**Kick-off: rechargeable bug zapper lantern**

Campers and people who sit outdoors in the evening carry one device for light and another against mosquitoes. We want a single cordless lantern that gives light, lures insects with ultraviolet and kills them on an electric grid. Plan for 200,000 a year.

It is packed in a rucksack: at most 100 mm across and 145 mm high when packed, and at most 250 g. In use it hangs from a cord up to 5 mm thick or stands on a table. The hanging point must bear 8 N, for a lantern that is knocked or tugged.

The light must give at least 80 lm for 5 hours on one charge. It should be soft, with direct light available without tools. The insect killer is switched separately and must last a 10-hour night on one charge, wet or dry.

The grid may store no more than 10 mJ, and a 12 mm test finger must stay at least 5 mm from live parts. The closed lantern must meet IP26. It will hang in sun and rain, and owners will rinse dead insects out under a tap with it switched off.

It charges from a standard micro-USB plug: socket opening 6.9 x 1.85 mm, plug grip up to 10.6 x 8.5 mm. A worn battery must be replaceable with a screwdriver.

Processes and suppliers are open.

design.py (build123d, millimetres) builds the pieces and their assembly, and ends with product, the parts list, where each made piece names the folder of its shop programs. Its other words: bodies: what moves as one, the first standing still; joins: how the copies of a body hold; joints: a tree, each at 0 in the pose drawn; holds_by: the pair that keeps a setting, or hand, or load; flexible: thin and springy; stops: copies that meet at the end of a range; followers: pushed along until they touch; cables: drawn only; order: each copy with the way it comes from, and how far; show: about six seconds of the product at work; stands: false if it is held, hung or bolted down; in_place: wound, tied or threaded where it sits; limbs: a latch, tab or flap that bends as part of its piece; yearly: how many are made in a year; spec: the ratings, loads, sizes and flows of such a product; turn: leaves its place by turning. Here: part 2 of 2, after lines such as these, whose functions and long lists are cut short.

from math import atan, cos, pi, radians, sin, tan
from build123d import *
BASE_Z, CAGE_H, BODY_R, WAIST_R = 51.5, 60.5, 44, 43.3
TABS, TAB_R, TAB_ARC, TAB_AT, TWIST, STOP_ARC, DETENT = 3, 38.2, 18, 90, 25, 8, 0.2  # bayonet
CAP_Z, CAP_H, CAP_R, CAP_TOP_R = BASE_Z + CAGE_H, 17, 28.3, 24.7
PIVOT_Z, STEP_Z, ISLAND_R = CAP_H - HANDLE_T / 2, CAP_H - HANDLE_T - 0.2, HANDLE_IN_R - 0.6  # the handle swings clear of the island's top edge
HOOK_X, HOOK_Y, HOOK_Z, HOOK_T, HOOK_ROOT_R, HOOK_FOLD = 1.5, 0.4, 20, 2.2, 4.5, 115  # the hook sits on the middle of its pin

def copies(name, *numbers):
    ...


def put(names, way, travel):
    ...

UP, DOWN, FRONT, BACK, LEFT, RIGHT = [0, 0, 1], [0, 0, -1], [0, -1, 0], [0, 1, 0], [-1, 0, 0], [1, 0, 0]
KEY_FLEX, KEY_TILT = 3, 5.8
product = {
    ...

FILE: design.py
    "order": [{"put": ["Cage-1"]},
              {"group": "core", "steps": [
                  # Each pin is crimped on its straight wire at the bench. The wire is threaded up through the floor and draws the pin home before it is wound
                  {"put": ["Former-1"]}, put(copies("Crimp pin", 1, 2), DOWN, 14),
                  {"put": ["Grid wire-1"], "in_place": "wound"}, {"put": ["Grid wire-2"], "in_place": "wound"},
                  {"group": "zapper", "steps": [{"put": ["Zapper board-1"]}, put(copies("UV LED", 1, 2, 3, 4), UP, 10)]},
                  put(["@zapper"], DOWN, 25), put(copies("Board screw", 3, 4), DOWN, 12), put(["Neck O-ring-1"], UP, 6)]},
              put(["@core"], DOWN, 70), put(copies("Former screw", 1, 2, 3, 4), UP, 12),
              {"group": "head", "steps": [
                  {"put": ["Cap-1"]}, {"put": ["Keypad-1"], "path": [[0, 4, 0], [0, 0, -20]]}, put(["Port cover-1"], LEFT, 10),
                  {"group": "control", "steps": [{"put": ["Control board-1"]}, put(["Switch-1", "Switch plunger-1"], UP, 6), put(["Switch-2", "Switch plunger-2"], UP, 6)]},
                  {"put": ["@control"], "path": [[0.4, 0, 0], [0, 0, -15]]}, put(copies("Board screw", 1, 2), DOWN, 12)]},
              put(["Cap O-ring-1"], UP, 8), put(["@head"], UP, 18),  # the loom is drawn down the empty former as the cap closes
              put(copies("Cap screw", 1, 2, 3, 4), UP, 20), put(copies("Screw plug", 1, 2, 3, 4), UP, 10),
              put(["Cell pad-1"], DOWN, 70), put(["Cell-1"], DOWN, 70),
              {"group": "lamp", "steps": [
                  {"put": ["LED cover-1"]}, put(["Lamp board-1"], UP, 20), put(copies("Board screw", 5, 6), UP, 20),
                  put(["Cell pad-2"], UP, 20), put(["Cover O-ring-1"], UP, 6)]},
              put(["@lamp"], DOWN, 20), put(copies("Cover screw", 1, 2, 3, 4, 5, 6), DOWN, 25),
              {"group": "hanger", "steps": [{"put": ["Handle-1"]}, put(["Hook-1"], UP, 12), put(["Hook pin-1"], BACK, 8)]},
              put(["@hanger"], UP, 10), put(["Handle pin-1"], RIGHT, 16), put(["Handle pin-2"], LEFT, 16),
              {"group": "shade", "steps": [{"put": ["Ring-1"]}, put(["Dome-1"], DOWN, 8)]},
              {**put(["@shade"], DOWN, 25), "turn": {"at": [0, 0, BASE_Z], "axis": DOWN, "angle": TWIST}}],
    "show": [{"move": {"hook": HOOK_FOLD}, "seconds": 0.8}, {"move": {"handle": 90}, "seconds": 0.8},
             {"move": {"handle": 0}, "seconds": 0.8}, {"move": {"hook": 0}, "seconds": 0.8},
             {"move": {"lamp key": KEY_TILT}, "seconds": 0.3}, {"move": {"lamp key": 0, "zapper key": KEY_TILT}, "seconds": 0.3},
             {"light": True, "seconds": 1}, {"move": {"zapper key": 0}, "seconds": 1.2}],
    "stands": False,  # it hangs; folded, it stands on its cap
    # Watts and hours are the lamp's alone (5 hours with the zapper), and the seal rating needs dome and flap shut
    "spec": {"size": [88, 88, 174], "grams": 205, "volts": 3.7, "watts": 1.2, "ip": 26, "run_hours": 6,
             "loads": [{"on": "Hook-1", "newtons": 8, "way": UP, "at": [HOOK_X, HOOK_Y, CAP_Z + PIVOT_Z + HOOK_Z + 24.8]}]},
}
